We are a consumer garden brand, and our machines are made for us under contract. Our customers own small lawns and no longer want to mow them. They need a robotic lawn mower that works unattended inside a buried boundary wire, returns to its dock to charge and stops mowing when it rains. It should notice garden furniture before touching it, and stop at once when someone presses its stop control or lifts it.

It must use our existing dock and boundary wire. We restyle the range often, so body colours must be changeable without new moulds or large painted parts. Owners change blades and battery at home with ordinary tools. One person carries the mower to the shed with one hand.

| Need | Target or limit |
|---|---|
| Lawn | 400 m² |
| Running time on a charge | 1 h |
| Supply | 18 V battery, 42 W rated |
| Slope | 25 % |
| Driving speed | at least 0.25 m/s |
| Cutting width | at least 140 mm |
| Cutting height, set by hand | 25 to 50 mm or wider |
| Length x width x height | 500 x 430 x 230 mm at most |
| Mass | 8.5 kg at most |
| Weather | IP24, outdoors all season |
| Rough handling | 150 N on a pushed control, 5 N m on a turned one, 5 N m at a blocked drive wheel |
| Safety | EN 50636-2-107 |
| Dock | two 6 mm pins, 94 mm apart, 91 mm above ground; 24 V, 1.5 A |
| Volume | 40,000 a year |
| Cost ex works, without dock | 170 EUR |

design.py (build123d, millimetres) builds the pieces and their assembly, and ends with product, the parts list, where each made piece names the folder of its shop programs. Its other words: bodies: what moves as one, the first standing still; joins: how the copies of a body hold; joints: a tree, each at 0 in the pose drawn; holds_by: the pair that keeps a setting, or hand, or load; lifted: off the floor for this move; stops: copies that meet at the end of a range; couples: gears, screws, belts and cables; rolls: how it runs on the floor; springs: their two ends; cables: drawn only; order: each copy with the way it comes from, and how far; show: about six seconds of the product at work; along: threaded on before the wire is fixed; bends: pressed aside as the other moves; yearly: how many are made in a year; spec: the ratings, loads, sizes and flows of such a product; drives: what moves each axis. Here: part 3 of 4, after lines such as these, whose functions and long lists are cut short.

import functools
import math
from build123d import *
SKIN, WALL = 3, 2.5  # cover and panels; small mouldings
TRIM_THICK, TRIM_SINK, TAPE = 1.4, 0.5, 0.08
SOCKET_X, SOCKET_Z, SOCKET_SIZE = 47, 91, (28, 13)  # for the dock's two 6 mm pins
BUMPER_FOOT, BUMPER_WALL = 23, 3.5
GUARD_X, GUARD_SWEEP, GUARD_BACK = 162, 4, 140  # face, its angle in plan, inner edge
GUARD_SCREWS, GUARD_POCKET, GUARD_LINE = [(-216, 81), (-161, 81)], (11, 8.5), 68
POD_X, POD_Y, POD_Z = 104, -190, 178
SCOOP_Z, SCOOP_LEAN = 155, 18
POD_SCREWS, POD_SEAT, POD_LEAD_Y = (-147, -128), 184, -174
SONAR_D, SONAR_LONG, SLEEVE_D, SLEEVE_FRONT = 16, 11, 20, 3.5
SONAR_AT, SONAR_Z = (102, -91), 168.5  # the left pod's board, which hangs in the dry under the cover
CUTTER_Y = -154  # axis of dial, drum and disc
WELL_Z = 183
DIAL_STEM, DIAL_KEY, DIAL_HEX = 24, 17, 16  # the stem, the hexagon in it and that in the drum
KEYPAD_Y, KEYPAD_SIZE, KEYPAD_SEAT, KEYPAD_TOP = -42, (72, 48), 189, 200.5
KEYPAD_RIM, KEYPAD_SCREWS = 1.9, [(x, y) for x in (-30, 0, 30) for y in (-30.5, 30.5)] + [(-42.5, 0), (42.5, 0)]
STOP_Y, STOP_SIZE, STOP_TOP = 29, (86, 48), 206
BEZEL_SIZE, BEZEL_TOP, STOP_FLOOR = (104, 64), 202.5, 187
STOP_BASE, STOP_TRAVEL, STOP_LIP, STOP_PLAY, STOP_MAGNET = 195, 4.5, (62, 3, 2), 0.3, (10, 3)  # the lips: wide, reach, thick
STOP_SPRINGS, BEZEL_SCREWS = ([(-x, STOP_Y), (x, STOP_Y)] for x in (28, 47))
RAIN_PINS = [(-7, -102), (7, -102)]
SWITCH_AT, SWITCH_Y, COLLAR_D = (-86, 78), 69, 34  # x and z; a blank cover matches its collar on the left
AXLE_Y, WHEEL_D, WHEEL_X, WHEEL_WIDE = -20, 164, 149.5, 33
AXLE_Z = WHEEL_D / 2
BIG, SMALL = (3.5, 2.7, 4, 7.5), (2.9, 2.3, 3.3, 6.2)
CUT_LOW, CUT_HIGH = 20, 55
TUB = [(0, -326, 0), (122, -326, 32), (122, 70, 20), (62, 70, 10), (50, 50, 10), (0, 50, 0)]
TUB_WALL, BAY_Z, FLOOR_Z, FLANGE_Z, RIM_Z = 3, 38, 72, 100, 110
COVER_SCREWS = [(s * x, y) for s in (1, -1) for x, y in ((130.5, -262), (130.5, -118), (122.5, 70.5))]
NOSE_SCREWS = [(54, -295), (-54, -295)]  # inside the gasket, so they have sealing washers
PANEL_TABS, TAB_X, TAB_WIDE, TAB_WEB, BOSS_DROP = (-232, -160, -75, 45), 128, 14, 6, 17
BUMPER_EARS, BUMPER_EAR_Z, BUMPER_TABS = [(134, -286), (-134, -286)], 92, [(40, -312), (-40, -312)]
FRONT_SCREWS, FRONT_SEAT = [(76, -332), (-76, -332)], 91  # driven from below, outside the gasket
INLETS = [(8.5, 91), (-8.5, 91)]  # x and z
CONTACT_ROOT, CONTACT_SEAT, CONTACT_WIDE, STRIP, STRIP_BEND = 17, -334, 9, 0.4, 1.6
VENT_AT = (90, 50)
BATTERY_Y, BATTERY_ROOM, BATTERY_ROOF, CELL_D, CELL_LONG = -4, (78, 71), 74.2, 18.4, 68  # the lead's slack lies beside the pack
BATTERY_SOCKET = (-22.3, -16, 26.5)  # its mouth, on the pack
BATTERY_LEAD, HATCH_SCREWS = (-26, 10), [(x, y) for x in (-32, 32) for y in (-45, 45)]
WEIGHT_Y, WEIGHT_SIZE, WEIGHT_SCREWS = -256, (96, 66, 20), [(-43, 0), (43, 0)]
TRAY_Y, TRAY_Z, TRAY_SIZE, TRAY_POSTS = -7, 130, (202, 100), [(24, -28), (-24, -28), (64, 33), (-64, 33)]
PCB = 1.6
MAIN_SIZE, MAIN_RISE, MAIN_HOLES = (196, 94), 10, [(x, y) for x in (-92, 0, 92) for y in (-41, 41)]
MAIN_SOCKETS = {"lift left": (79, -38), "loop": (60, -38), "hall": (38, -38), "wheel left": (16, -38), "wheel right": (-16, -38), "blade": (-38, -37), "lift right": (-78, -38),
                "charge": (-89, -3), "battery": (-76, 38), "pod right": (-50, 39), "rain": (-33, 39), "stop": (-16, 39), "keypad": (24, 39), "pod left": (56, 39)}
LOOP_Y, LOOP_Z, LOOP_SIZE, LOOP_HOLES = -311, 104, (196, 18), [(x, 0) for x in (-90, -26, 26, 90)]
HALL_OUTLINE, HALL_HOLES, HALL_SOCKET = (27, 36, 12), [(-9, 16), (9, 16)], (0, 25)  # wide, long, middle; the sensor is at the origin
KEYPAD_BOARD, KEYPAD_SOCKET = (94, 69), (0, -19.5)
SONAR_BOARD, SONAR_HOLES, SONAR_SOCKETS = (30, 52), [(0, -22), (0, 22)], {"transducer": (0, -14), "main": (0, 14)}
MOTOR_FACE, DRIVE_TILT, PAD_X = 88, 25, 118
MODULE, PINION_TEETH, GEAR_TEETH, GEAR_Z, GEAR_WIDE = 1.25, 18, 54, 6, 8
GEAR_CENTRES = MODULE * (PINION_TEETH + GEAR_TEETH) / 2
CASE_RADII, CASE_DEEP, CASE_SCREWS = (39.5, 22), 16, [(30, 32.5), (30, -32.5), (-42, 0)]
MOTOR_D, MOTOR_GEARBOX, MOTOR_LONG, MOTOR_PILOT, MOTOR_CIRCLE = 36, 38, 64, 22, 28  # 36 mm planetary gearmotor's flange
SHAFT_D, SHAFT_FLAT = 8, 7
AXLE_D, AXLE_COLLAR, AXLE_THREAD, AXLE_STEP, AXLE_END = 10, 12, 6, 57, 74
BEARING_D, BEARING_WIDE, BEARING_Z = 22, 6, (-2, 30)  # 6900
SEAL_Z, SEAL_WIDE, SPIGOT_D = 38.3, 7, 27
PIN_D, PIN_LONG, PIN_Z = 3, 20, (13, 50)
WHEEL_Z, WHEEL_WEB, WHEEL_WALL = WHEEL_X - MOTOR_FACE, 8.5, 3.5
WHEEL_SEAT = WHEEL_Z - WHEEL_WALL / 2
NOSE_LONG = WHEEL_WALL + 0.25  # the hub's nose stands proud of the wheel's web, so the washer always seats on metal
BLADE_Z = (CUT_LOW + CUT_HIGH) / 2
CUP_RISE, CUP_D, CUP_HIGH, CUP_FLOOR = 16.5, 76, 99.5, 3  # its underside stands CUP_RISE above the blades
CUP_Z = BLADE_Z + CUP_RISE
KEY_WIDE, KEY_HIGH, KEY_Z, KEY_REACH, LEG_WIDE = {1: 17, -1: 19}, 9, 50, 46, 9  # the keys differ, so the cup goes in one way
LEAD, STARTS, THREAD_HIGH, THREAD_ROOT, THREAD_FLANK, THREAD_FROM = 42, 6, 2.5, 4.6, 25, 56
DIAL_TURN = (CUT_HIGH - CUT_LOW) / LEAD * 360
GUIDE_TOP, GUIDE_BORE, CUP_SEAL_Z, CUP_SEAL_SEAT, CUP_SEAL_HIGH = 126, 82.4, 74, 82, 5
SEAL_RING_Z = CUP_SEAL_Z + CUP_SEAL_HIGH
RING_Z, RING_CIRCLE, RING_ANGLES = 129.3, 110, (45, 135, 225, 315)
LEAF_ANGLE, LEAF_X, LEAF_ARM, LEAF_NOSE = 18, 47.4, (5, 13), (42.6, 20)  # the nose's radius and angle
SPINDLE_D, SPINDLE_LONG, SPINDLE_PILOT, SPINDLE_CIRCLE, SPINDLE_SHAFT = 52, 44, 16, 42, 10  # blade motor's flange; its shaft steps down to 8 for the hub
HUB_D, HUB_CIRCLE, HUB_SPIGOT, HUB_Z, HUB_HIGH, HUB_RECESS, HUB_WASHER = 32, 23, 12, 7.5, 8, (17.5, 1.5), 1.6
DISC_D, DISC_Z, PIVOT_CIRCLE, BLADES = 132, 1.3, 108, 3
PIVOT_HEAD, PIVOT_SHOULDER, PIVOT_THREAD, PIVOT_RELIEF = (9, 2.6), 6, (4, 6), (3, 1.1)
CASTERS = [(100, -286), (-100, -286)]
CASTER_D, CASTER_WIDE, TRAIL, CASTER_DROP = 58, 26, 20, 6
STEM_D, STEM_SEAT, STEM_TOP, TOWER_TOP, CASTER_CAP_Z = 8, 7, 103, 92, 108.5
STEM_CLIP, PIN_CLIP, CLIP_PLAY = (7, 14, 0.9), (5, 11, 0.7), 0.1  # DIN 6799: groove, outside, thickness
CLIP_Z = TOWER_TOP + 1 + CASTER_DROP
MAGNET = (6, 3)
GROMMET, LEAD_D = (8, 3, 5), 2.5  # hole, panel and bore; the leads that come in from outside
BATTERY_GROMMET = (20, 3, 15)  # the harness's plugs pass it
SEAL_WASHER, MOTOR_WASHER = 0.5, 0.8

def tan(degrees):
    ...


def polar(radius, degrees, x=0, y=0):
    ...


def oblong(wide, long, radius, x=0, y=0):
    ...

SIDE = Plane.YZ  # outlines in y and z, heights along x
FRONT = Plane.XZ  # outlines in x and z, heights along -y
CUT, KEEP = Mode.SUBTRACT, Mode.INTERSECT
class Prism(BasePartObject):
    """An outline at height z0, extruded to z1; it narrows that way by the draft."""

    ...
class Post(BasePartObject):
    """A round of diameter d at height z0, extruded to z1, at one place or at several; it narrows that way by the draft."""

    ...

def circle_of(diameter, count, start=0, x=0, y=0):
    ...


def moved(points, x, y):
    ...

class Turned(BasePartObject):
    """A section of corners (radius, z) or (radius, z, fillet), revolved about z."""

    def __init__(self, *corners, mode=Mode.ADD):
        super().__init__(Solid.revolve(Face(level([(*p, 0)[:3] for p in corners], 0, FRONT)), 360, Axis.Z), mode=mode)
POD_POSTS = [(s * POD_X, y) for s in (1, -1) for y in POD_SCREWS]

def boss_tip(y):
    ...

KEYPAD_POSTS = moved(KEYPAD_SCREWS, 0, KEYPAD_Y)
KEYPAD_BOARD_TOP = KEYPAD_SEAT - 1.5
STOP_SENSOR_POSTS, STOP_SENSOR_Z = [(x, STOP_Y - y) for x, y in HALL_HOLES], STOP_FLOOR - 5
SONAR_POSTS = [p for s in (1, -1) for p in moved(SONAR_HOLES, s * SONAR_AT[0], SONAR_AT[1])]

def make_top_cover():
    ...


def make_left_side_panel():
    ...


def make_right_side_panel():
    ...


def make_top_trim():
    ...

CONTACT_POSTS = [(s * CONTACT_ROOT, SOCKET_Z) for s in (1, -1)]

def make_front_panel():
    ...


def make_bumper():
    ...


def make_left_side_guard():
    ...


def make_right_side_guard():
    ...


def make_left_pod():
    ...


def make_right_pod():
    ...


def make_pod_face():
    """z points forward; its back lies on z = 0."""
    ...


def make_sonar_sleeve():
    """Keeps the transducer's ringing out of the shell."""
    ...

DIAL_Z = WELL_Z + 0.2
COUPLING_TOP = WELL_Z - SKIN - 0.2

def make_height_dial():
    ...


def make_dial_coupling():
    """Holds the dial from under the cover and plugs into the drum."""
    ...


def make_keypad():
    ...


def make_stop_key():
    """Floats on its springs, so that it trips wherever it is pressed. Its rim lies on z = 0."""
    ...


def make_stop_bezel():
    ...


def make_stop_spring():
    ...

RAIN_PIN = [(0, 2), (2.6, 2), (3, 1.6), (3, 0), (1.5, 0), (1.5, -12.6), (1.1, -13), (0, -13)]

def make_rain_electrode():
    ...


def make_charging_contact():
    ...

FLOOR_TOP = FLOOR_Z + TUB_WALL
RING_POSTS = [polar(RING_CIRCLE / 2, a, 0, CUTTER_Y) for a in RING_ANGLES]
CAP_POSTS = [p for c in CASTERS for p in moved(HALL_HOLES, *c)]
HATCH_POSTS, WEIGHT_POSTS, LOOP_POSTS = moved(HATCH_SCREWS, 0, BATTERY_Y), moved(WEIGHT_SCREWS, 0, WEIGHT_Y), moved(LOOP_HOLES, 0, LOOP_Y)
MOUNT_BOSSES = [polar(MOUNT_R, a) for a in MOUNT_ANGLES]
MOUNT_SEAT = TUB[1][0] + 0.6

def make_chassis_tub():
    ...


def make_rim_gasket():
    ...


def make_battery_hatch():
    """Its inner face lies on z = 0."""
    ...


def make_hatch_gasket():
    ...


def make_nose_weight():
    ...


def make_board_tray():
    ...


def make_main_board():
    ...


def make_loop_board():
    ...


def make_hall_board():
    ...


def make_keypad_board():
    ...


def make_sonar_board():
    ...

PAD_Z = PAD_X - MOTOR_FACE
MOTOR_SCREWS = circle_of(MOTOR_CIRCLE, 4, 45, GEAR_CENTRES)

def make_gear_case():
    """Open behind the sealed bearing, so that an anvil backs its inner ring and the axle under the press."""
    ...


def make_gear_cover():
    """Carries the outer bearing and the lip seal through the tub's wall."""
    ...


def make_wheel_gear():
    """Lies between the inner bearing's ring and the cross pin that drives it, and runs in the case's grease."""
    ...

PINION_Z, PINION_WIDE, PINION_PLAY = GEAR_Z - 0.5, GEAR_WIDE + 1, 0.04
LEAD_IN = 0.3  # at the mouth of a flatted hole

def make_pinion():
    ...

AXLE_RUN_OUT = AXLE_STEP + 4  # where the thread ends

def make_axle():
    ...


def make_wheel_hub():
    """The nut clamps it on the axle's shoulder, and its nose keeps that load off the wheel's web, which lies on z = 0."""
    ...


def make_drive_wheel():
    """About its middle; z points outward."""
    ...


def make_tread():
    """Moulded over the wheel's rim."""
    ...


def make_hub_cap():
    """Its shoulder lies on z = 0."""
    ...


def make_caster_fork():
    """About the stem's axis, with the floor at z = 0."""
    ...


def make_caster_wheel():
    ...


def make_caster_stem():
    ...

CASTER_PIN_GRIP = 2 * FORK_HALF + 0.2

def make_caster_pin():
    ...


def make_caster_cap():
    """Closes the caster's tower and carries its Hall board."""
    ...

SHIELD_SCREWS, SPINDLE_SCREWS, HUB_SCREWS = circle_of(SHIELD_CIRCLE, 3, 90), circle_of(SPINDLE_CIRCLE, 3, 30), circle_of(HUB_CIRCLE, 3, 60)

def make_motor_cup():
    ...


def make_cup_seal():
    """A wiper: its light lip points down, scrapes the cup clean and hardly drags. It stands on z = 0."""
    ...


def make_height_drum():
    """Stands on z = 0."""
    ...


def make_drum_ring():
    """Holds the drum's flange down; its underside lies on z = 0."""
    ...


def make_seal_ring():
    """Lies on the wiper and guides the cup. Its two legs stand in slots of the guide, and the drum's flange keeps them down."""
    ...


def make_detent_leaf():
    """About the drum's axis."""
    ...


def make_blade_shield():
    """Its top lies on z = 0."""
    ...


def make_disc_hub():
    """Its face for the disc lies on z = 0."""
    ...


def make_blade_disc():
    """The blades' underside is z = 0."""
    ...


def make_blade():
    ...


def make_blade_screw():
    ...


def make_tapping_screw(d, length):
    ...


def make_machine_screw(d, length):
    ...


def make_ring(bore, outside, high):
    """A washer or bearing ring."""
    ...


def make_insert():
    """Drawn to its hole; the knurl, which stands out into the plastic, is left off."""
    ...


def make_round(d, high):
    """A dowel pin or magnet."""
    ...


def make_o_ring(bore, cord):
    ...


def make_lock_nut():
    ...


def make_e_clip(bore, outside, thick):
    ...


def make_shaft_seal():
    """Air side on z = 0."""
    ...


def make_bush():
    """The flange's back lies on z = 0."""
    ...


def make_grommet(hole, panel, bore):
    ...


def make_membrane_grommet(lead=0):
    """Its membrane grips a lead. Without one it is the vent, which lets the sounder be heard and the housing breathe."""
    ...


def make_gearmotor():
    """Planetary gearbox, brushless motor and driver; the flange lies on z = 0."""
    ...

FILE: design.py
def make_gearmotor_shaft():
    with BuildPart() as shaft:
        Post(SHAFT_D, -19.9, PINION_Z + PINION_WIDE + 0.5)
        Prism(oblong(SHAFT_D, SHAFT_D, 0, SHAFT_FLAT, 0), PINION_Z + LEAD_IN, 20, 0, mode=CUT)
    return shaft.part


SPINDLE_END, SPINDLE_SHOULDER = (z - CUP_RISE - CUP_FLOOR for z in (HUB_Z - WALL + 0.8, HUB_Z + HUB_HIGH - HUB_RECESS[1]))


def make_blade_motor():
    """Housing with stator, bearings and Hall board; the flange lies on z = 0 and the shaft points down."""
    r = SPINDLE_D / 2
    with BuildPart() as motor:
        Turned((0, -4.6), (SPINDLE_PILOT / 2, -4.6), (SPINDLE_PILOT / 2, 0), (r - 0.5, 0), (r, 0.5), (r, 8), (r - 0.6, 8), (r - 0.6, SPINDLE_LONG - 8), (r, SPINDLE_LONG - 8), (r, SPINDLE_LONG, 2), (0, SPINDLE_LONG))
        Prism(oblong(24, 14, 2), SPINDLE_LONG, SPINDLE_LONG + 7, 0)  # terminal hood
        Post(4, 0, 7, at=SPINDLE_SCREWS, mode=CUT)
        Post(SPINDLE_SHAFT + 0.1, -5, SPINDLE_LONG - 3, mode=CUT)
        Post(27, 9.9, SPINDLE_LONG - 9.9, mode=CUT)
    return motor.part


def make_blade_rotor():
    with BuildPart() as rotor:
        Post(SHAFT_D, SPINDLE_END, SPINDLE_SHOULDER)
        Post(SPINDLE_SHAFT, SPINDLE_SHOULDER, SPINDLE_LONG - 3.1)
        Post(26, 10, SPINDLE_LONG - 10)
        Prism(oblong(SHAFT_D, SHAFT_D, 0, SHAFT_FLAT, 0), SPINDLE_END, SPINDLE_SHOULDER, 0, mode=CUT)
        Post(4, SPINDLE_END, SPINDLE_END + 9, mode=CUT)
    return rotor.part


def make_battery():
    """Five cells and their protection board in a shrink sleeve, with the socket on its shoulder."""
    r, rise = CELL_D / 2, CELL_D * math.sin(math.radians(60))
    with BuildPart() as pack:
        Post(CELL_D + 0.2, -CELL_LONG / 2, CELL_LONG / 2, at=[(k * CELL_D, r + 0.1) for k in (-1, 0, 1)] + [(k * r, r + 0.1 + rise) for k in (-1, 1)], on=FRONT)
        Prism([(-CELL_D - 5, 2.5, 0), (CELL_D + 5, 2.5, 0), (CELL_D + 7, r + 3, 0), (r + 5, rise + r + 7, 0), (-r - 5, rise + r + 7, 0), (-CELL_D - 7, r + 3, 0)], -CELL_LONG / 2, CELL_LONG / 2, 0, FRONT)
        Prism(oblong(10, 8, 0.5, BATTERY_SOCKET[0], BATTERY_SOCKET[2]), -BATTERY_SOCKET[1], 16 - BATTERY_SOCKET[1], 0, FRONT)
    return pack.part


def make_transducer():
    """Its lead is potted into its back."""
    with BuildPart() as can:
        Turned((0, 3), (SONAR_D / 2 - 0.4, 3), (SONAR_D / 2, 2.6), (SONAR_D / 2, 3 - SONAR_LONG), (0, 3 - SONAR_LONG))
    return can.part


SWITCH_TABS = (8, 7, 22)  # between the poles, between a pole's two tabs, and their tips behind the panel


def make_switch_body():
    """The panel's face lies on z = 0."""
    with BuildPart() as body:
        Turned((0, -14), (9.85, -14), (9.85, 0), (11.5, 0), (11.5, 2, 1), (0, 2))
        for s in (1, -1):  # sprung wings
            Prism([(s * 9, -2.45, 0), (s * 10, -2.45, 0), (s * 10.5, -2.9, 0), (s * 9.7, -13, 0), (s * 9, -13, 0)], -2, 2, 0, FRONT)
        with GridLocations(*SWITCH_TABS[:2], 2, 2):
            Prism(oblong(4.8, 0.8, 0), -14, -SWITCH_TABS[2], 0)
        Sphere(8.5, mode=CUT)
    return body.part


def make_switch_rocker():
    with BuildPart() as rocker:
        Sphere(8.3)
        Prism([(-12, 5.5, 0), (0, 1.8, 0), (12, 1.8, 0), (12, 12, 0), (-12, 12, 0)], -12, 12, 0, SIDE, CUT)
    return rocker.part


# ======== Where the pieces sit; -1 is the left one, -2 the right ========
SIDES = (1, -1)
X, Y, Z = (1, 0, 0), (0, 1, 0), (0, 0, 1)
FORWARD, DOWN = (0, -1, 0), (0, 0, -1)
FLIP = Rot(0, 180, 0)


def facing(x, y, z, way, across=None):
    return Plane(origin=(x, y, z), x_dir=across, z_dir=way).location


def from_above(places, z):
    return [Pos(x, y, z) for x, y in places]


def from_below(places, z):
    return [Pos(x, y, z) * FLIP for x, y in places]


TO_MOTOR = (0, *polar(1, 180 - DRIVE_TILT))
DRIVES = [facing(s * MOTOR_FACE, AXLE_Y, AXLE_Z, (s, 0, 0), TO_MOTOR) for s in SIDES]
MOTORS = [at * Pos(GEAR_CENTRES, 0, 0) for at in DRIVES]
IN_MESH = Rot(0, 0, 180 / PINION_TEETH)
PODS = [facing(s * POD_X, POD_Y - TAPE, POD_Z, FORWARD, X) for s in SIDES]
CONTACTS = [facing(x, CONTACT_SEAT, z, Y, (s, 0, 0)) for s, (x, z) in zip(SIDES, CONTACT_POSTS)]
CASTER_AXLES = [facing(x, y + TRAIL, CASTER_D / 2, X) for x, y in CASTERS]
CUP, CUTTER = Pos(0, CUTTER_Y, CUP_Z), Pos(0, CUTTER_Y, BLADE_Z)
BLADE_PLACES = [CUTTER * Rot(0, 0, 360 * k / BLADES) * Pos(PIVOT_CIRCLE / 2, 0, 0) for k in range(BLADES)]
SWITCH = facing(SWITCH_AT[0], SWITCH_Y, SWITCH_AT[1], Y, X)
MAIN_Z, RING_TOP, WEIGHT_TOP = TRAY_Z + MAIN_RISE, RING_Z + WALL, FLOOR_TOP + WEIGHT_SIZE[2]
DRIVE_SEATS = [at * p for at in DRIVES for p in from_above(MOUNT_BOSSES, MOUNT_SEAT - MOTOR_FACE)]
NOSE_SEATS = [Pos(x, y, boss_tip(y) - TUB_WALL) * FLIP for x, y in NOSE_SCREWS]
POD_SEATS, BEZEL_SEATS = from_below(POD_POSTS, POD_SEAT - SKIN), from_below(BEZEL_SCREWS, STOP_FLOOR - SKIN)
SPINDLE_SEATS = [CUP * p for p in from_below(SPINDLE_SCREWS, 0)]
ON_WASHER = Pos(0, 0, SEAL_WASHER)
INLET_Y = TUB[0][1] + (FLANGE_Z - SOCKET_Z) * tan(1)

if __name__ == "__main__":
    big, small, short, long_small = (make_tapping_screw(*size) for size in ((3.5, 13), (2.9, 9.5), (2.9, 6.5), (2.9, 13)))
    m3, m4 = make_machine_screw(3, 8), make_machine_screw(4, 10)
    magnet, cross_pin, grommet, hall_board = make_round(*MAGNET), make_round(PIN_D, PIN_LONG), make_membrane_grommet(LEAD_D), make_hall_board()

    def copies(piece, places, shift=Pos()):
        return [at * shift * piece for at in places]

    assembly = Compound(children=[
        make_chassis_tub(),  # Chassis tub-1
        make_rim_gasket(),  # Rim gasket-1
        make_top_cover(),  # Top cover-1
        *copies(big, [Pos(x, y, boss_tip(y) - TUB_WALL) * FLIP for x, y in COVER_SCREWS]),  # Cover screw
        *copies(big, NOSE_SEATS, ON_WASHER),  # Nose screw
        *copies(make_ring(BIG[0], 7, SEAL_WASHER), DRIVE_SEATS + NOSE_SEATS),  # Sealing washer
        *copies(make_ring(SMALL[0], 6, SEAL_WASHER), POD_SEATS + BEZEL_SEATS),  # Small sealing washer
        make_left_side_panel(),  # Left side panel-1
        make_right_side_panel(),  # Right side panel-1
        *copies(big, [Pos(s * TAB_X, y, boss_tip(y) - WALL) * FLIP for s in SIDES for y in PANEL_TABS]),  # Panel screw
        make_top_trim(),  # Top trim-1
        make_front_panel(),  # Front panel-1
        *copies(big, from_below(FRONT_SCREWS, FRONT_SEAT - WALL)),  # Front screw
        *copies(make_charging_contact(), CONTACTS),  # Charging contact
        *copies(short, CONTACTS, Pos(0, 0, STRIP)),  # Contact screw
        make_bumper(),  # Bumper-1
        *copies(big, from_below(BUMPER_EARS, BUMPER_EAR_Z - 4.5) + from_below(BUMPER_TABS, FLOOR_Z - BUMPER_WALL)),  # Bumper screw
        make_left_side_guard(),  # Left side guard-1
        make_right_side_guard(),  # Right side guard-1
        *copies(big, [facing(s * (GUARD_BACK + WALL), y, z, (s, 0, 0)) for s in SIDES for y, z in GUARD_SCREWS]),  # Guard screw
        make_left_pod(),  # Left pod-1
        make_right_pod(),  # Right pod-1
        *copies(small, POD_SEATS, ON_WASHER),  # Pod screw

        *copies(make_pod_face(), PODS),  # Pod face
        *copies(make_sonar_sleeve(), PODS),  # Sonar sleeve
        *copies(make_transducer(), PODS),  # Transducer
        *copies(make_sonar_board(), from_below([(s * SONAR_AT[0], SONAR_AT[1]) for s in SIDES], SONAR_Z)),  # Sonar board
        *copies(small, from_below(SONAR_POSTS, SONAR_Z - PCB)),  # Sonar board screw
        Pos(0, CUTTER_Y, DIAL_Z) * make_height_dial(),  # Height dial-1
        Pos(0, CUTTER_Y, WELL_Z - 1.2) * make_o_ring(DIAL_STEM, 2),  # Dial seal-1
        Pos(0, CUTTER_Y, COUPLING_TOP) * make_dial_coupling(),  # Dial coupling-1
        Pos(0, CUTTER_Y, COUPLING_TOP - WALL) * FLIP * big,  # Dial screw-1
        Pos(0, KEYPAD_Y, KEYPAD_BOARD_TOP) * make_keypad(),  # Keypad-1
        Pos(0, KEYPAD_Y, KEYPAD_BOARD_TOP - PCB) * make_keypad_board(),  # Keypad board-1
        *copies(small, from_below(KEYPAD_POSTS, KEYPAD_BOARD_TOP - PCB)),  # Keypad screw
        Pos(0, STOP_Y, STOP_BASE) * make_stop_key(),  # Stop key-1
        Pos(0, STOP_Y, STOP_FLOOR + STOP_TRAVEL + 0.2) * make_round(*STOP_MAGNET),  # Stop magnet-1
        Pos(0, STOP_Y, STOP_FLOOR) * make_stop_bezel(),  # Stop bezel-1
        *copies(small, BEZEL_SEATS, ON_WASHER),  # Bezel screw
        *copies(make_stop_spring(), from_above(STOP_SPRINGS, STOP_FLOOR)),  # Stop spring
        *copies(small, from_below(STOP_SENSOR_POSTS, STOP_SENSOR_Z - PCB)),  # Stop sensor screw
        *copies(make_rain_electrode(), from_above(RAIN_PINS, WELL_Z)),  # Rain electrode
        *copies(make_gear_case(), DRIVES),  # Gear case
        *copies(make_gear_cover(), DRIVES),  # Gear cover
        *copies(big, [at * p for at in DRIVES for p in from_above(CASE_SCREWS, CASE_DEEP + WALL)]),  # Case screw
        *copies(big, DRIVE_SEATS, ON_WASHER),  # Drive screw
        *copies(make_o_ring(SPIGOT_D, 3), DRIVES, Pos(0, 0, PAD_Z - 0.9)),  # Drive seal
        *copies(make_gearmotor(), MOTORS),  # Gearmotor
        *copies(make_gearmotor_shaft(), MOTORS, IN_MESH),  # Gearmotor shaft
        *copies(m3, [at * p for at in DRIVES for p in from_above(MOTOR_SCREWS, WALL)]),  # Gearmotor screw
        *copies(make_pinion(), MOTORS, IN_MESH * Pos(0, 0, PINION_Z)),  # Pinion
        *copies(make_wheel_gear(), DRIVES, Pos(0, 0, GEAR_Z)),  # Wheel gear
        *copies(make_axle(), DRIVES),  # Axle
        *copies(cross_pin, [at * facing(0, -PIN_LONG / 2, z, Y) for at in DRIVES for z in PIN_Z]),  # Cross pin
        *copies(make_ring(AXLE_D, 13.8, BEARING_WIDE), [at * Pos(0, 0, z) for at in DRIVES for z in BEARING_Z]),  # Bearing inner ring
        *copies(make_ring(14.4, BEARING_D, BEARING_WIDE), [at * Pos(0, 0, z) for at in DRIVES for z in BEARING_Z]),  # Bearing outer ring
        *copies(make_shaft_seal(), DRIVES, Pos(0, 0, SEAL_Z + SEAL_WIDE) * FLIP),  # Shaft seal
        *copies(make_wheel_hub(), DRIVES, Pos(0, 0, WHEEL_SEAT)),  # Wheel hub
        *copies(make_drive_wheel(), DRIVES, Pos(0, 0, WHEEL_Z)),  # Drive wheel
        *copies(make_tread(), DRIVES, Pos(0, 0, WHEEL_Z)),  # Tread
        *copies(make_ring(6.4, 18, 1.6), DRIVES, Pos(0, 0, WHEEL_SEAT + NOSE_LONG)),  # Wheel washer
        *copies(make_lock_nut(), DRIVES, Pos(0, 0, WHEEL_SEAT + NOSE_LONG + 1.6)),  # Wheel nut
        *copies(make_hub_cap(), DRIVES, Pos(0, 0, WHEEL_Z + WHEEL_WIDE / 2 - 1.5)),  # Hub cap
        *copies(make_bush(), from_above(CASTERS, TOWER_TOP) + from_below(CASTERS, FLOOR_Z)),  # Caster bush
        *copies(make_caster_fork(), from_above(CASTERS, 0)),  # Caster fork
        *copies(make_caster_stem(), from_above(CASTERS, 0)),  # Caster stem
        *copies(make_e_clip(*STEM_CLIP), from_above(CASTERS, CLIP_Z)),  # Stem clip
        *copies(make_caster_wheel(), CASTER_AXLES),  # Caster wheel
        *copies(make_caster_pin(), CASTER_AXLES, Pos(0, 0, CASTER_PIN_GRIP / 2)),  # Caster pin
        *copies(make_e_clip(*PIN_CLIP), [facing(x - CASTER_PIN_GRIP / 2 - PIN_CLIP[2] - CLIP_PLAY / 2, y + TRAIL, CASTER_D / 2, X, Z) for x, y in CASTERS]),  # Pin clip
        *copies(magnet, from_above(CASTERS, STEM_TOP - MAGNET[1] / 2)),  # Magnet
        *copies(make_o_ring(15, 2), from_above(CASTERS, TOWER_TOP - 2.8)),  # Cap seal
        *copies(make_caster_cap(), from_above(CASTERS, CASTER_CAP_Z)),  # Caster cap
        *copies(hall_board, from_above(CASTERS, CASTER_CAP_Z + 2) + [facing(0, STOP_Y, STOP_SENSOR_Z, DOWN, X)]),  # Hall board
        *copies(long_small, from_above(CAP_POSTS, CASTER_CAP_Z + 2 + PCB)),  # Cap screw
        Pos(0, CUTTER_Y, CUP_SEAL_Z) * make_cup_seal(),  # Cup seal-1
        Pos(0, CUTTER_Y, SEAL_RING_Z) * make_seal_ring(),  # Seal ring-1
        CUP * make_motor_cup(),  # Motor cup-1
        CUP * Pos(0, 0, CUP_FLOOR) * make_blade_motor(),  # Blade motor-1
        CUP * Pos(0, 0, CUP_FLOOR) * make_blade_rotor(),  # Blade motor rotor-1
        CUP * Pos(0, 0, CUP_FLOOR - 0.8) * make_o_ring(SPINDLE_PILOT, 2),  # Motor seal-1
        *copies(make_ring(4, 9, MOTOR_WASHER), SPINDLE_SEATS),  # Motor sealing washer
        *copies(m4, SPINDLE_SEATS, Pos(0, 0, MOTOR_WASHER)),  # Blade motor screw
        Pos(0, CUTTER_Y, GUIDE_TOP) * make_height_drum(),  # Height drum-1
        Pos(0, CUTTER_Y, RING_Z) * make_drum_ring(),  # Drum ring-1
        Pos(0, CUTTER_Y, RING_TOP) * Rot(0, 0, RING_ANGLES[0] + LEAF_ANGLE) * make_detent_leaf(),  # Detent leaf-1
        *copies(big, from_above(RING_POSTS[:1], RING_TOP + STRIP) + from_above(RING_POSTS[1:], RING_TOP)),  # Ring screw
        CUP * make_blade_shield(),  # Blade shield-1
        *copies(big, [CUP * p for p in from_below(SHIELD_SCREWS, -WALL)]),  # Shield screw
        CUTTER * Pos(0, 0, HUB_Z) * make_disc_hub(),  # Disc hub-1
        CUTTER * Pos(0, 0, HUB_Z - WALL - HUB_WASHER) * make_ring(4.3, 12, HUB_WASHER),  # Hub washer-1
        CUTTER * Pos(0, 0, HUB_Z - WALL - HUB_WASHER) * FLIP * m4,  # Hub screw-1
        CUTTER * make_blade_disc(),  # Blade disc-1
        *copies(m4, [CUTTER * p for p in from_below(HUB_SCREWS, HUB_Z - WALL)]),  # Disc screw
        *copies(make_insert(), BLADE_PLACES, Pos(0, 0, DISC_Z) * FLIP),  # Blade insert
        *copies(make_blade(), BLADE_PLACES),  # Blade
        *copies(make_blade_screw(), BLADE_PLACES, Pos(0, 0, DISC_Z) * FLIP),  # Blade screw
        Pos(0, WEIGHT_Y, FLOOR_TOP) * make_nose_weight(),  # Nose weight-1
        *copies(make_ring(5.3, 15, 1.2), from_above(WEIGHT_POSTS, WEIGHT_TOP)),  # Weight washer
        *copies(big, from_above(WEIGHT_POSTS, WEIGHT_TOP + 1.2)),  # Weight screw
        Pos(0, LOOP_Y, LOOP_Z) * make_loop_board(),  # Loop board-1
        *copies(small, from_above(LOOP_POSTS, LOOP_Z + PCB)),  # Loop board screw
        Pos(0, TRAY_Y, TRAY_Z) * make_board_tray(),  # Board tray-1
        *copies(big, from_above(TRAY_POSTS, TRAY_Z + WALL)),  # Tray screw
        Pos(0, TRAY_Y, MAIN_Z) * make_main_board(),  # Main board-1
        *copies(small, from_above(moved(MAIN_HOLES, 0, TRAY_Y), MAIN_Z + PCB)),  # Main board screw
        Pos(0, BATTERY_Y, BAY_Z + 1.5) * make_battery(),  # Battery-1
        Pos(0, BATTERY_Y, BAY_Z - 1) * make_hatch_gasket(),  # Hatch gasket-1
        Pos(0, BATTERY_Y, BAY_Z - 1) * make_battery_hatch(),  # Battery hatch-1
        *copies(big, from_below(HATCH_POSTS, BAY_Z - 1 - TUB_WALL)),  # Hatch screw
        SWITCH * make_switch_body(),  # Main switch-1
        SWITCH * make_switch_rocker(),  # Main switch rocker-1
        *copies(grommet, [facing(x, INLET_Y, z, Y) for x, z in INLETS] + [Pos(s * POD_X, POD_LEAD_Y, SCOOP_Z - GROMMET[1]) for s in SIDES]),  # Grommet
        Pos(*BATTERY_LEAD, BATTERY_ROOF) * make_grommet(*BATTERY_GROMMET),  # Battery grommet-1
        Pos(*VENT_AT, BAY_Z) * make_membrane_grommet(),  # Vent-1
    ])


# ======== The product ========
def named(piece, *numbers):
    return [f"{piece}-{k}" for k in numbers]


def every(piece, count):
    return named(piece, *range(1, count + 1))


def share(piece, each, k):
    """Side k's copies of a piece of which each side has several."""
    return named(piece, *range((k - 1) * each + 1, k * each + 1))


def put(copies, way=None, travel=40, **more):
    return {"put": [copies] if isinstance(copies, str) else copies, **({"from": way, "travel": travel} if way else {}), **more}


def made(material, finish, **more):
    return {"material": material, "finish": finish, **more}


def tapped(d, pitch, places, z0, z1, male=False):
    return [{"male": male, "d": d, "pitch": pitch, "from": [x, y, z0], "to": [x, y, z1]} for x, y in places]


BLUE, ORANGE, BLACK, SILVER = "#0f5582 plastic", "#f7901a plastic", "#17191a plastic", "#c9d2dc paint"
MADE = {
    "Chassis tub": made("PP-GF30", BLACK), "Rim gasket": made("silicone", "#e8ecec rubber"), "Top cover": made("ASA", BLUE),
    "Left side panel": made("ASA", ORANGE), "Right side panel": made("ASA", ORANGE), "Top trim": made("ABS", SILVER),
    "Front panel": made("ASA", "#2e3335 plastic"), "Charging contact": made("stainless spring steel 301", "nickel", flexible=True),
    "Bumper": made("PC-ABS", BLACK), "Left side guard": made("PP-GF30", BLACK), "Right side guard": made("PP-GF30", BLACK),
    "Left pod": made("ASA", BLUE), "Right pod": made("ASA", BLUE), "Pod face": made("ASA", "#24282a plastic"), "Sonar sleeve": made("rubber EPDM", "black rubber"),
    "Height dial": made("ABS", "#dfe3e6 paint"), "Dial coupling": made("acetal (POM)", "white plastic"), "Keypad": made("silicone", "#5d6b80 rubber"),
    "Stop key": made("PC", "#dc2f3c plastic"), "Stop bezel": made("ABS", SILVER), "Stop spring": made("stainless steel 304", "stainless steel"),
    "Rain electrode": made("stainless steel 304", "stainless steel"),
    "Gear case": made("PA6-GF30", BLACK), "Gear cover": made("PA6-GF30", BLACK), "Pinion": made("alloy steel 42CrMo4", "steel"), "Wheel gear": made("acetal (POM)", "white plastic"),
    "Axle": made("stainless steel 303", "stainless steel", threads=tapped(AXLE_THREAD, 1, [(0, 0)], AXLE_END, AXLE_RUN_OUT, True)),
    "Wheel hub": made("aluminium A380", "aluminium"), "Drive wheel": made("PP-GF30", BLACK), "Tread": made("TPE", "black rubber"), "Hub cap": made("PP", "#24282a plastic"),
    "Caster fork": made("PA6-GF30", BLACK), "Caster stem": made("stainless steel 304", "stainless steel"), "Caster wheel": made("PA6", BLACK),
    "Caster pin": made("stainless steel 304", "stainless steel"), "Caster cap": made("PP", BLACK),
    "Cup seal": made("rubber NBR", "black rubber"), "Seal ring": made("PA6", BLACK), "Motor cup": made("PA6-GF30", BLACK), "Height drum": made("acetal (POM)", "#2e3335 plastic"), "Drum ring": made("PP", BLACK),
    "Detent leaf": made("stainless spring steel 301", "stainless steel", flexible=True), "Blade shield": made("PP-GF30", BLACK),
    "Disc hub": made("aluminium 6061-T6", "aluminium", threads=tapped(4, 0.7, HUB_SCREWS, 0, HUB_HIGH)), "Blade disc": made("PA6-GF30", BLACK),
    "Blade": made("stainless steel 420", "stainless steel"),
    "Blade screw": made("stainless steel 304", "stainless steel", threads=tapped(PIVOT_THREAD[0], 0.7, [(0, 0)], -PIVOT_THREAD[1], -PIVOT_RELIEF[1], True)),
    "Nose weight": made("cast iron", "#3a3c3e paint"), "Board tray": made("PP-GF30", BLACK), "Battery hatch": made("PP-GF30", BLACK), "Hatch gasket": made("foam", "black foam"),
    **{board: made("FR4", "green") for board in ("Main board", "Loop board", "Hall board", "Keypad board", "Sonar board")},
}
SCREWS = {  # machine screws and blade screws go in with thread locker, which has no join of its own
    "TAPPING 3.5x13": "Cover, Nose, Panel, Front, Bumper, Guard, Dial, Case, Drive, Ring, Shield, Weight, Tray, Hatch", "TAPPING 2.9x9.5": "Pod, Keypad, Bezel, Stop sensor, Sonar board, Loop board, Main board",
    "TAPPING 2.9x6.5": "Contact", "TAPPING 2.9x13": "Cap", "ISO7045 M3x8": "Gearmotor", "ISO7045 M4x10": "Blade motor, Hub, Disc",
}
GEARMOTOR = "brushless planetary gear motor 36 mm, 18 V, 51:1, 110 rpm, 0.9 N m, 0.9 A, with Hall encoder and a driver with 5 V logic and brake input"
BLADE_MOTOR = "brushless motor 52 mm, 18 V 40 W, 3500 rpm, 0.1 N m, with Hall sensors and two sealed ball bearings"
MAIN_SWITCH = "round rocker switch, hole 20, two-pole on-off, 10 A 250 V, sealed IP65"
BOUGHT = {
    **{f"{use} screw": {"bought": size, "finish": "stainless steel"} for size, uses in SCREWS.items() for use in uses.split(", ")},
    "Gearmotor": {"bought": GEARMOTOR, "material": "steel and zinc", "finish": "grey zinc steel", "grams": 300, "threads": tapped(3, 0.5, circle_of(MOTOR_CIRCLE, 4, 45), 0, -7)},
    "Gearmotor shaft": {"bought": GEARMOTOR, "material": "steel C45", "finish": "steel", "grams": 14},
    "Blade motor": {"bought": BLADE_MOTOR, "material": "steel and aluminium", "finish": "aluminium", "grams": 330, "threads": tapped(4, 0.7, SPINDLE_SCREWS, 0, 7)},
    "Blade motor rotor": {"bought": BLADE_MOTOR, "material": "steel C45", "finish": "steel", "grams": 105, "threads": tapped(4, 0.7, [(0, 0)], SPINDLE_END, SPINDLE_END + 9)},
    "Battery": {"bought": "lithium-ion battery pack 5S1P 18650, 18 V (20 V max) 3.0 Ah, with protection board, thermistor and keyed three-pole socket", "material": "cells in PVC sleeve", "finish": "#6f8fe0 plastic", "grams": 270},
    "Transducer": {"bought": "sealed ultrasonic transducer 16 mm, 40 kHz, 1.8 nF, 140 Vpp, with potted lead and plug", "material": "aluminium", "finish": "#3a3f42 paint", "grams": 4},
    "Main switch": {"bought": MAIN_SWITCH, "material": "pa6", "finish": "#c8242c plastic", "grams": 4.1},
    "Main switch rocker": {"bought": MAIN_SWITCH, "material": "pc", "finish": "#dc2f3c plastic", "grams": 1.6},
    "Bearing inner ring": {"bought": "BEARING 6900"}, "Bearing outer ring": {"bought": "BEARING 6900"},  # the sealed type, 6900-2RS
    "Shaft seal": {"bought": "rotary shaft seal 10 x 22 x 7, type AS, nbr", "material": "rubber", "finish": "black rubber", "grams": 4.6},
    "Caster bush": {"bought": "flanged plain bush 8 x 10 x 7.5, flange 15, plastic", "material": "acetal (POM)", "finish": "grey plastic", "grams": 0.5},
    "Grommet": {"bought": "rubber membrane grommet for an 8 mm hole, 2.5 mm lead, 3 mm panel", "material": "rubber EPDM", "finish": "black rubber", "grams": 0.4},
    "Battery grommet": {"bought": "open wiring bush of rubber for a 20 mm hole, 15 mm bore, 3 mm panel", "material": "rubber", "finish": "black rubber", "grams": 1.3},
    "Vent": {"bought": "push-in acoustic vent for an 8 mm hole, 3 mm panel, with ePTFE membrane, IP67", "material": "rubber EPDM", "finish": "black rubber", "grams": 0.3},
    "Sealing washer": {"bought": "self-retaining nylon sealing washer, 3.5 x 7 x 0.5", "material": "PA6", "finish": "white plastic", "grams": 0.02},
    "Small sealing washer": {"bought": "self-retaining nylon sealing washer, 2.9 x 6 x 0.5", "material": "PA6", "finish": "white plastic", "grams": 0.01},
    "Motor sealing washer": {"bought": "self-retaining nylon sealing washer, 4 x 9 x 0.8", "material": "PA6", "finish": "white plastic", "grams": 0.05},
    "Hub washer": {"bought": "heavy washer DIN 7349 M4, 4.3 x 12 x 1.6, 200 HV", "material": "stainless steel 304", "finish": "stainless steel", "grams": 1.2},
    "Weight washer": {"bought": "large washer ISO 7093 M5", "material": "zinc steel", "finish": "zinc steel", "grams": 1.5},
    "Wheel washer": {"bought": "large washer ISO 7093 M6", "material": "stainless steel 304", "finish": "stainless steel", "grams": 2.8},
    "Cross pin": {"bought": "ISO2338 3x20"}, "Wheel nut": {"bought": "ISO7040 M6"}, "Stem clip": {"bought": "DIN6799 7"}, "Pin clip": {"bought": "DIN6799 5", "finish": "stainless steel"},
    "Magnet": {"bought": "MAGNET 6x3"}, "Stop magnet": {"bought": "MAGNET 10x3"},  # north pole toward its Hall board; reversed or lost, it stops the mower
    "Blade insert": {"bought": "INSERT M4x6"},
    "Dial seal": {"bought": "ORING 24x2"}, "Cap seal": {"bought": "ORING 15x2"}, "Drive seal": {"bought": "ORING 27x3"}, "Motor seal": {"bought": "ORING 16x2"},
}
HANDS = ((1, "left", 1), (2, "right", -1))
MOTOR_Y, MOTOR_Z = polar(GEAR_CENTRES, 180 - DRIVE_TILT, AXLE_Y, AXLE_Z)
HALF_TURN, HALF_LIFT = DIAL_TURN / 2, (CUT_HIGH - CUT_LOW) / 2


def bearing(k):
    return [f"Bearing inner ring-{k}", f"Bearing outer ring-{k}"]


def sealed(screws, washers, way, travel):
    """Each of these screws comes with its washer captive on it."""
    pairs = [{"group": screw, "steps": [put(screw), put(washer, tuple(-v for v in way), 20)]} for screw, washer in zip(screws, washers)]
    return [*pairs, *(put(f"@{screw}", way, travel) for screw in screws)]


def drive_steps(k, side, s):
    out, inward, across = (s, 0, 0), (-s, 0, 0), (0, TO_MOTOR[2], -TO_MOTOR[1])
    return [
        {"group": f"{side} axle", "steps": [put(f"Axle-{k}"), put(f"Cross pin-{2 * k - 1}", across, 50), put(f"Wheel gear-{k}", inward)]},
        {"group": f"{side} gear cover", "steps": [put(f"Gear cover-{k}"), put(bearing(2 * k), inward), put(f"Drive seal-{k}", out)]},
        {"group": f"{side} drive", "steps": [
            put(f"Gear case-{k}"), put([f"Gearmotor-{k}", f"Gearmotor shaft-{k}"], inward), put(share("Gearmotor screw", 4, k), out), put(f"Pinion-{k}", out), put(bearing(2 * k - 1), out),
            put(f"@{side} axle", out), put(f"@{side} gear cover", out, 80), put(share("Case screw", 3, k), out, 80), put(f"Shaft seal-{k}", out)]},
        put(f"@{side} drive", path=[(-s * 34, 0, 0), (0, 0, 10), (-s * 11, 0, 0), (0, 0, 130)]), *sealed(share("Drive screw", 3, k), share("Sealing washer", 3, k), out, 60),
        put(f"Cross pin-{2 * k}", across, 120), put(f"Wheel hub-{k}", out, 50),
    ]


def caster_steps(k, side, s):
    return [
        {"group": f"{side} caster", "steps": [
            put(f"Caster fork-{k}"), put(f"Caster stem-{k}", Z), put(f"Magnet-{k}", Z), put(f"Caster wheel-{k}", DOWN, 60), put(f"Caster pin-{k}", X, 50), put(f"Pin clip-{k}", DOWN)]},
        put(f"@{side} caster", DOWN, 80), put(f"Stem clip-{k}", path=[(-14.5, 0, 0), (0, 0, 80)]),
        put(f"Caster cap-{k}", Z, 90), put(f"Hall board-{k}", Z, 70), put(share("Cap screw", 2, k), Z, 70),
    ]


def pod_steps(k, side, s):
    return [
        {"group": f"{side} sonar", "steps": [put(f"Sonar sleeve-{k}"), put(f"Transducer-{k}", FORWARD), put(f"Pod face-{k}", FORWARD)]},
        {"group": f"{side} pod", "steps": [put(f"{side.title()} pod-1"), put(f"@{side} sonar", FORWARD)]},
    ]


ORDER = [
    put("Chassis tub-1"), put(every("Grommet", 2), FORWARD), put(["Battery grommet-1", "Vent-1"], Z, 100), put(["Main switch-1", "Main switch rocker-1"], Y, 50),
    {"group": "front", "steps": [put("Front panel-1"), put(every("Charging contact", 2), Y), put(every("Contact screw", 2), Y)]},
    put("@front", FORWARD), put(every("Front screw", 2), DOWN, 80),
    put(every("Cap seal", 2), Z, 90), put(named("Caster bush", 1, 2), Z, 90), put(named("Caster bush", 3, 4), DOWN, 50),
    *(step for hand in HANDS for step in caster_steps(*hand)),
    *(step for hand in HANDS for step in drive_steps(*hand)),
    put("Cup seal-1", Z, 100), put("Seal ring-1", Z, 100),
    {"group": "cup", "steps": [
        put("Motor cup-1"), put("Motor seal-1", Z, 110), put(["Blade motor-1", "Blade motor rotor-1"], Z, 130), *sealed(every("Blade motor screw", 3), every("Motor sealing washer", 3), DOWN, 40)]},
    put("@cup", Z, 140), put("Height drum-1", Z, LEAD, lead=LEAD, at=(0, CUTTER_Y, GUIDE_TOP)), put("Drum ring-1", Z, 70),
    put("Detent leaf-1", Z, 60), put(every("Ring screw", 4), Z, 70),
    put("Nose weight-1", Z, 110), put(every("Weight washer", 2), Z, 90), put(every("Weight screw", 2), Z, 100),
    put("Loop board-1", Z, 80), put(every("Loop board screw", 4), Z, 80),
    put("Board tray-1", Z, 60), put(every("Tray screw", 4), Z, 60), put("Main board-1", Z), put(every("Main board screw", 6), Z, 50),
    *({"group": f"{side} wheel", "steps": [put(f"Drive wheel-{k}"), put(f"Tread-{k}", in_place="poured")]} for k, side, _ in HANDS),  # the tread is injected round the wheel
    *(put(copy, (s, 0, 0), 50) for k, side, s in HANDS for copy in (f"@{side} wheel", f"Wheel washer-{k}", f"Wheel nut-{k}", f"Hub cap-{k}")),
    put("Rim gasket-1", Z, 90),
    *(step for hand in HANDS for step in pod_steps(*hand)),
    {"group": "stop key", "steps": [put("Stop key-1"), put("Stop magnet-1", DOWN)]},
    {"group": "cover", "steps": [
        put("Top cover-1"), put("Top trim-1", Z, 60), put(named("Grommet", 3, 4), Z, 60), put(every("Rain electrode", 2), Z),
        put(["@left pod"], Z, 60), put(["@right pod"], Z, 60), *sealed(every("Pod screw", 4), every("Small sealing washer", 4), DOWN, 100),
        put(every("Sonar board", 2), DOWN, 100), put(every("Sonar board screw", 4), DOWN, 100),
        put(every("Stop spring", 2), Z), put("@stop key", Z), put("Stop bezel-1", Z), *sealed(every("Bezel screw", 2), named("Small sealing washer", 5, 6), DOWN, 100),
        put("Hall board-3", DOWN, 100), put(every("Stop sensor screw", 2), DOWN, 100),
        put("Keypad-1", DOWN, 110), put("Keypad board-1", DOWN, 100), put(every("Keypad screw", len(KEYPAD_SCREWS)), DOWN, 100),
        put("Height dial-1", Z), put("Dial seal-1", DOWN, 100), put("Dial coupling-1", DOWN, 100), put("Dial screw-1", DOWN, 100),
        *(put(f"{side.title()} side panel-1", (s, 0, 0)) for _, side, s in HANDS), put(every("Panel screw", 2 * len(PANEL_TABS)), DOWN, 100)]},
    put("@cover", Z, 120), put(every("Cover screw", 6), DOWN, 190), *sealed(every("Nose screw", 2), named("Sealing washer", 7, 8), DOWN, 190),
    *(step for k, side, s in HANDS for step in (put(f"{side.title()} side guard-1", (s, 0, 0), 60), put(share("Guard screw", 2, k), (s, 0, 0), 70))),
    put("Bumper-1", DOWN, 110), put(every("Bumper screw", 4), DOWN, 110),
    put("Blade shield-1", DOWN, 70), put(every("Shield screw", 3), DOWN, 70), put("Disc hub-1", DOWN, 70), put("Hub washer-1", DOWN, 60), put("Hub screw-1", DOWN, 60),
    {"group": "disc", "steps": [put("Blade disc-1"), put(every("Blade insert", BLADES), DOWN), put(every("Blade", BLADES), DOWN), put(every("Blade screw", BLADES), DOWN)]},
    put("@disc", DOWN, 60), put(every("Disc screw", 3), DOWN, 60),
    put("Battery-1", DOWN, 90), {"group": "hatch", "steps": [put("Battery hatch-1"), put("Hatch gasket-1", Z)]}, put("@hatch", DOWN, 50), put(every("Hatch screw", 4), DOWN, 60),
]


def lead(d, colour, *points):
    """Points are (x, y, z, direction), on the chassis unless a body is named last."""
    return {"d": d, "finish": f"{colour} plastic", "through": [[p[4] if len(p) > 4 else "chassis", p[:3], p[3]] for p in points]}


def ribbon(cores, *points):
    """Its cores lie side by side along x."""
    return [lead(1.2, "white", *((x + 1.27 * (k - (cores - 1) / 2), *rest) for x, *rest in points)) for k in range(cores)]


def socket(name, shift=0.0):
    x, y = MAIN_SOCKETS[name]
    return x + shift, TRAY_Y + y, MAIN_Z + PCB, DOWN


def over(name, high=166, shift=0.0):
    """The top of the bow in which a lead comes down into its socket from the front."""
    x, y, _, _ = socket(name, shift)
    return x, y - 15, high, Y


def folded(name, x, shift=0.0):
    """A lead from the cover lies in a fold over the main board, so that the cover can stand beside the tub while it is plugged in."""
    (front, rear), (top, middle, low) = FOLD_Y, FOLD_Z
    r, x = (top - middle) / 2, x + shift
    return ((x, rear - r, top, Y), (x, rear, top - r, DOWN), (x, rear - r, middle, FORWARD), (x, front + r, middle, FORWARD), (x, front, middle - r, DOWN), (x, front + r, low, Y),
            over(name, low, shift), socket(name, shift))


def from_battery(s):
    """From the pack's socket round a loop in the bay, which lets the pack out into the hand, and up through the grommet."""
    x, y, z = BATTERY_SOCKET[0], BATTERY_Y + BATTERY_SOCKET[1], BAY_Z + 1.5 + BATTERY_SOCKET[2]
    loop = [(x, y, z, Y), (-30, 14, 62, Y), (-31, 22, 54, DOWN), (-31.5, 14, 46, FORWARD), (-35, -24, 46, FORWARD), (-35.5, -32, 54, Z), (-35.5, -24, 62, Y), (-35.5, -4, 62, Y),
            (BATTERY_LEAD[0] - 3, BATTERY_LEAD[1], BATTERY_ROOF - 1, Z), (BATTERY_LEAD[0] - 3, BATTERY_LEAD[1], BATTERY_ROOF + 12, Z)]
    return [(x + 1.3 * s, *rest) for x, *rest in loop]


def from_contact(s):
    """Through its grommet and along the right wall."""
    x, z = INLETS[SIDES.index(s)]
    return ((x, CONTACT_SEAT + STRIP, z, Y), (x, -312, z, Y), (x - 6, -286, 101, (-0.5, 1, 0.2)), (-68 + s * 2, -225, 101, (-0.7, 1, 0)), (-107 + s * 2, -150, 100, Y),
            (-111 + s * 2, -100, 120, (0, 1, 0.6)), (-111 + s * 2, -60, 136, (0, 1, 0.2)))


def tab(pole, row, way, off=0):
    """On the main switch, whose inner pole breaks the battery's lead and whose outer pole the dock's."""
    return SWITCH_AT[0] + pole * SWITCH_TABS[0] / 2, SWITCH_Y - SWITCH_TABS[2] - off, SWITCH_AT[1] + row * SWITCH_TABS[1] / 2, way


KEY_HEIGHT, FOLD_Y, FOLD_Z = CUP_Z + KEY_Z, (-66, 24), (176, 168, 160)
# Supply rails
#   Dock, 24 V 1.5 A: pins, contacts, charging leads, one pole of the main switch, main board. Its charger gives the battery 1.2 A up to 20.7 V by itself, and wakes a flat pack.
#   Battery, 18 V, 7.5 A fuse: pack, its plug, the switch's other pole, battery lead, main board. The return lead carries the thermistor's core.
#   Motor rail, 18 V: from the battery rail through a MOSFET. The stop key, a break in its lead or both casters dropping latches it off; for one dropped caster the controller does so.
#   The controller reads all three motors' shunts and holds their sum to 6 A.
#   9 V 0.2 A from the motor rail: sonar boards.
#   5 V 1 A, stepped down from battery or dock and shut off by a low battery: Hall sensors, wheel drivers' logic, loop board. 3.3 V 0.5 A from a regulator: controller, radio, accelerometer, keypad.
# Drives and sensors
#   Wheel motors, 0.9 A rated, 2 A peak: built-in drivers; a seven-core lead each for motor rail, return, 5 V, speed, direction, brake and Hall pulses. They short their windings whenever the motor rail is off.
#   A rise in their current tells the controller that the bumper is pushing on something.
#   Blade motor, 2.3 A rated: three half bridges on the main board; phase lead through the right key, Hall lead through the left key. It brakes by shorting.
#   Loop coils: ribbon from the front board. Lift sensors and stop key: a ribbon from each Hall board. Pods: each transducer's lead to its sonar board, and a ribbon on. Keypad: ribbon. Rain: two wires to a filtered analogue input.
# The cores of a sheathed lead are drawn as one, and plugs and crimped ends are left out
CABLES = [
    *(lead(4, "#2848a8", (s * (MOTOR_FACE - MOTOR_LONG), MOTOR_Y - 6, MOTOR_Z, (-s, 0, 0)), (s * 7, -76, 120, Z), (s * 14, -78, 148, Z), over(f"wheel {side}"), socket(f"wheel {side}")) for _, side, s in HANDS),
    *(lead(d, colour, (s * 12, CUTTER_Y, KEY_HEIGHT, (s, 0, 0), "cutter"), (s * (KEY_REACH + 2), CUTTER_Y, KEY_HEIGHT, (s, 0, 0), "cutter"), (s * 80, -128, 102, Y), (s * 58, -92, 128, (-s, 0.5, 1.5)), *end)
      for d, colour, s, end in ((4.5, "black", -1, [(MAIN_SOCKETS["blade"][0], TRAY_Y + MAIN_SOCKETS["blade"][1] - out, MAIN_Z + PCB + 2.7, Y) for out in (28, 8)]),
                                (3, "#e0c030", 1, [(40, -78, 150, Z), over("hall"), socket("hall")]))),
    *ribbon(4, (0, LOOP_Y, LOOP_Z + PCB, Z), (4, -298, 120, Y), (55, -235, 116, (0.6, 1, 0)), (74, -150, 122, Y), (62, -84, 150, (0, 1, 1)), over("loop", 162), socket("loop")),
    *(core for (_, side, s), (x, y) in zip(HANDS, CASTERS) for core in ribbon(
        3, (x, y + HALL_SOCKET[1], CASTER_CAP_Z + 2 + PCB, Z), (x, y + 38, 124, Y), (s * 92, -180, 116, Y), (s * 82, -88, 146, (0, 1, 1)), over(f"lift {side}", 162), socket(f"lift {side}"))),
    lead(LEAD_D, "red", *from_contact(-1), (-113, 8, 132, (0, 1, -0.4)), (-113, 33, 102, DOWN), (-100, 32, 84, X), tab(-1, 1, Y, 6), tab(-1, 1, Y)),
    lead(LEAD_D, "red", tab(-1, -1, FORWARD), (-100, 37, 74, (-1, 0, 0)), (-113, 43, 96, Z), (-113, 43, 140, Z), (-110, 14, 163, FORWARD), (-100, -8, 164, X), socket("charge", -2)),
    lead(LEAD_D, "black", *from_contact(1), (-104, -34, 156, (0.3, 1, 0.8)), (-94, -18, 165, (1, 1, 0)), socket("charge", 2)),
    lead(2.2, "red", *from_battery(-1), (-44, 16, 100, (-1, 0, 0)), (-72, 20, 88, (-1, 0.7, -0.4)), tab(1, 1, Y, 8), tab(1, 1, Y)),
    lead(2.2, "red", tab(1, -1, FORWARD), (-94, 29, 72, (-1, 0, 0)), (-108, 26, 100, Z), (-107, 29, 148, Z), (-94, 32, 164, X), socket("battery", -4)),
    lead(LEAD_D, "black", *from_battery(1), (-46, 18, 116, (-1, 0.2, 0)), (-92, 37, 116, (-1, 0.3, 0)), (-107, 39, 134, Z),
         (-106, 39, 154, Z), (-88, 35, 169, X), socket("battery", 4)),

    *ribbon(7, (KEYPAD_SOCKET[0], KEYPAD_Y + KEYPAD_SOCKET[1], KEYPAD_BOARD_TOP - PCB, DOWN), (3, -54, FOLD_Z[0], Y), *folded("keypad", 27)),
    *ribbon(3, (HALL_SOCKET[0], STOP_Y - HALL_SOCKET[1], STOP_SENSOR_Z - PCB, DOWN), (3, -5, 169, FORWARD), (4, -62, 169, FORWARD), (4, -66, 165, DOWN), (4, -62, 161, Y), (-2, -12, 161, Y), (-2, -8, 165, Z),
            (-2, -12, 169, FORWARD), (-7, -62, 169, FORWARD), (-7, -66, 165, DOWN), (-7, -62, 161, Y), over("stop", FOLD_Z[2]), socket("stop")),
    *(lead(LEAD_D, "black", (s * POD_X, POD_Y - TAPE + SONAR_LONG - 3, POD_Z, Y), (s * POD_X, POD_LEAD_Y, POD_Z - 8, DOWN), (s * POD_X, POD_LEAD_Y, 146, DOWN), (s * POD_X, -160, 134, Y),
           *((s * SONAR_AT[0], SONAR_AT[1] + SONAR_SOCKETS["transducer"][1], SONAR_Z - PCB - down, Z) for down in (14, 0))) for s in SIDES),
    *(core for _, side, s in HANDS for core in ribbon(
        4, (s * SONAR_AT[0], SONAR_AT[1] + SONAR_SOCKETS["main"][1], SONAR_Z - PCB, DOWN), (s * SONAR_AT[0], -68, 152, Y), (s * 92, -48, FOLD_Z[0] - 2, (-s * 0.6, 1, 0.3)), *folded(f"pod {side}", s * 49))),
    *(lead(1.2, "#e0c030", (x, y, WELL_Z + RAIN_PIN[-1][1], DOWN), (x - 4, y + 9, 162, Y), (-27 + s, -68, FOLD_Z[0], Y), *folded("rain", -27, s)) for s, (x, y) in zip((-1, 1), RAIN_PINS)),
]

product = {
    "name": "Robotic lawn mower",
    "yearly": 40000,
    "pieces": {**{name: {"folder": name.lower().replace(" ", "_"), **entry} for name, entry in MADE.items()}, **BOUGHT},
    "bodies": {
        "chassis": ["Chassis tub-1"],
        **{f"{side} wheel": [f"{piece}-{k}" for piece in ("Drive wheel", "Tread", "Axle", "Wheel gear", "Wheel hub", "Wheel washer", "Wheel nut", "Hub cap")] + share("Cross pin", 2, k) + share("Bearing inner ring", 2, k) for k, side, _ in HANDS},
        **{f"{side} pinion": [f"Gearmotor shaft-{k}", f"Pinion-{k}"] for k, side, _ in HANDS},
        **{f"{side} caster": [f"{piece}-{k}" for piece in ("Caster fork", "Caster stem", "Stem clip", "Magnet", "Caster pin", "Pin clip")] for k, side, _ in HANDS},
        **{f"{side} caster wheel": [f"Caster wheel-{k}"] for k, side, _ in HANDS},
        "dial": ["Height dial-1", "Dial coupling-1", "Dial screw-1", "Height drum-1"],
        "cutter": ["Motor cup-1", "Blade motor-1", "Blade shield-1", "Motor seal-1", *every("Motor sealing washer", 3), *every("Blade motor screw", 3), *every("Shield screw", 3)],
        "disc": ["Blade motor rotor-1", "Disc hub-1", "Hub washer-1", "Hub screw-1", "Blade disc-1", *every("Disc screw", 3), *every("Blade insert", BLADES), *every("Blade screw", BLADES)],
        **{f"blade {k}": [f"Blade-{k}"] for k in range(1, BLADES + 1)},
        "stop key": ["Stop key-1", "Stop magnet-1"],
        "rocker": ["Main switch rocker-1"],
    },
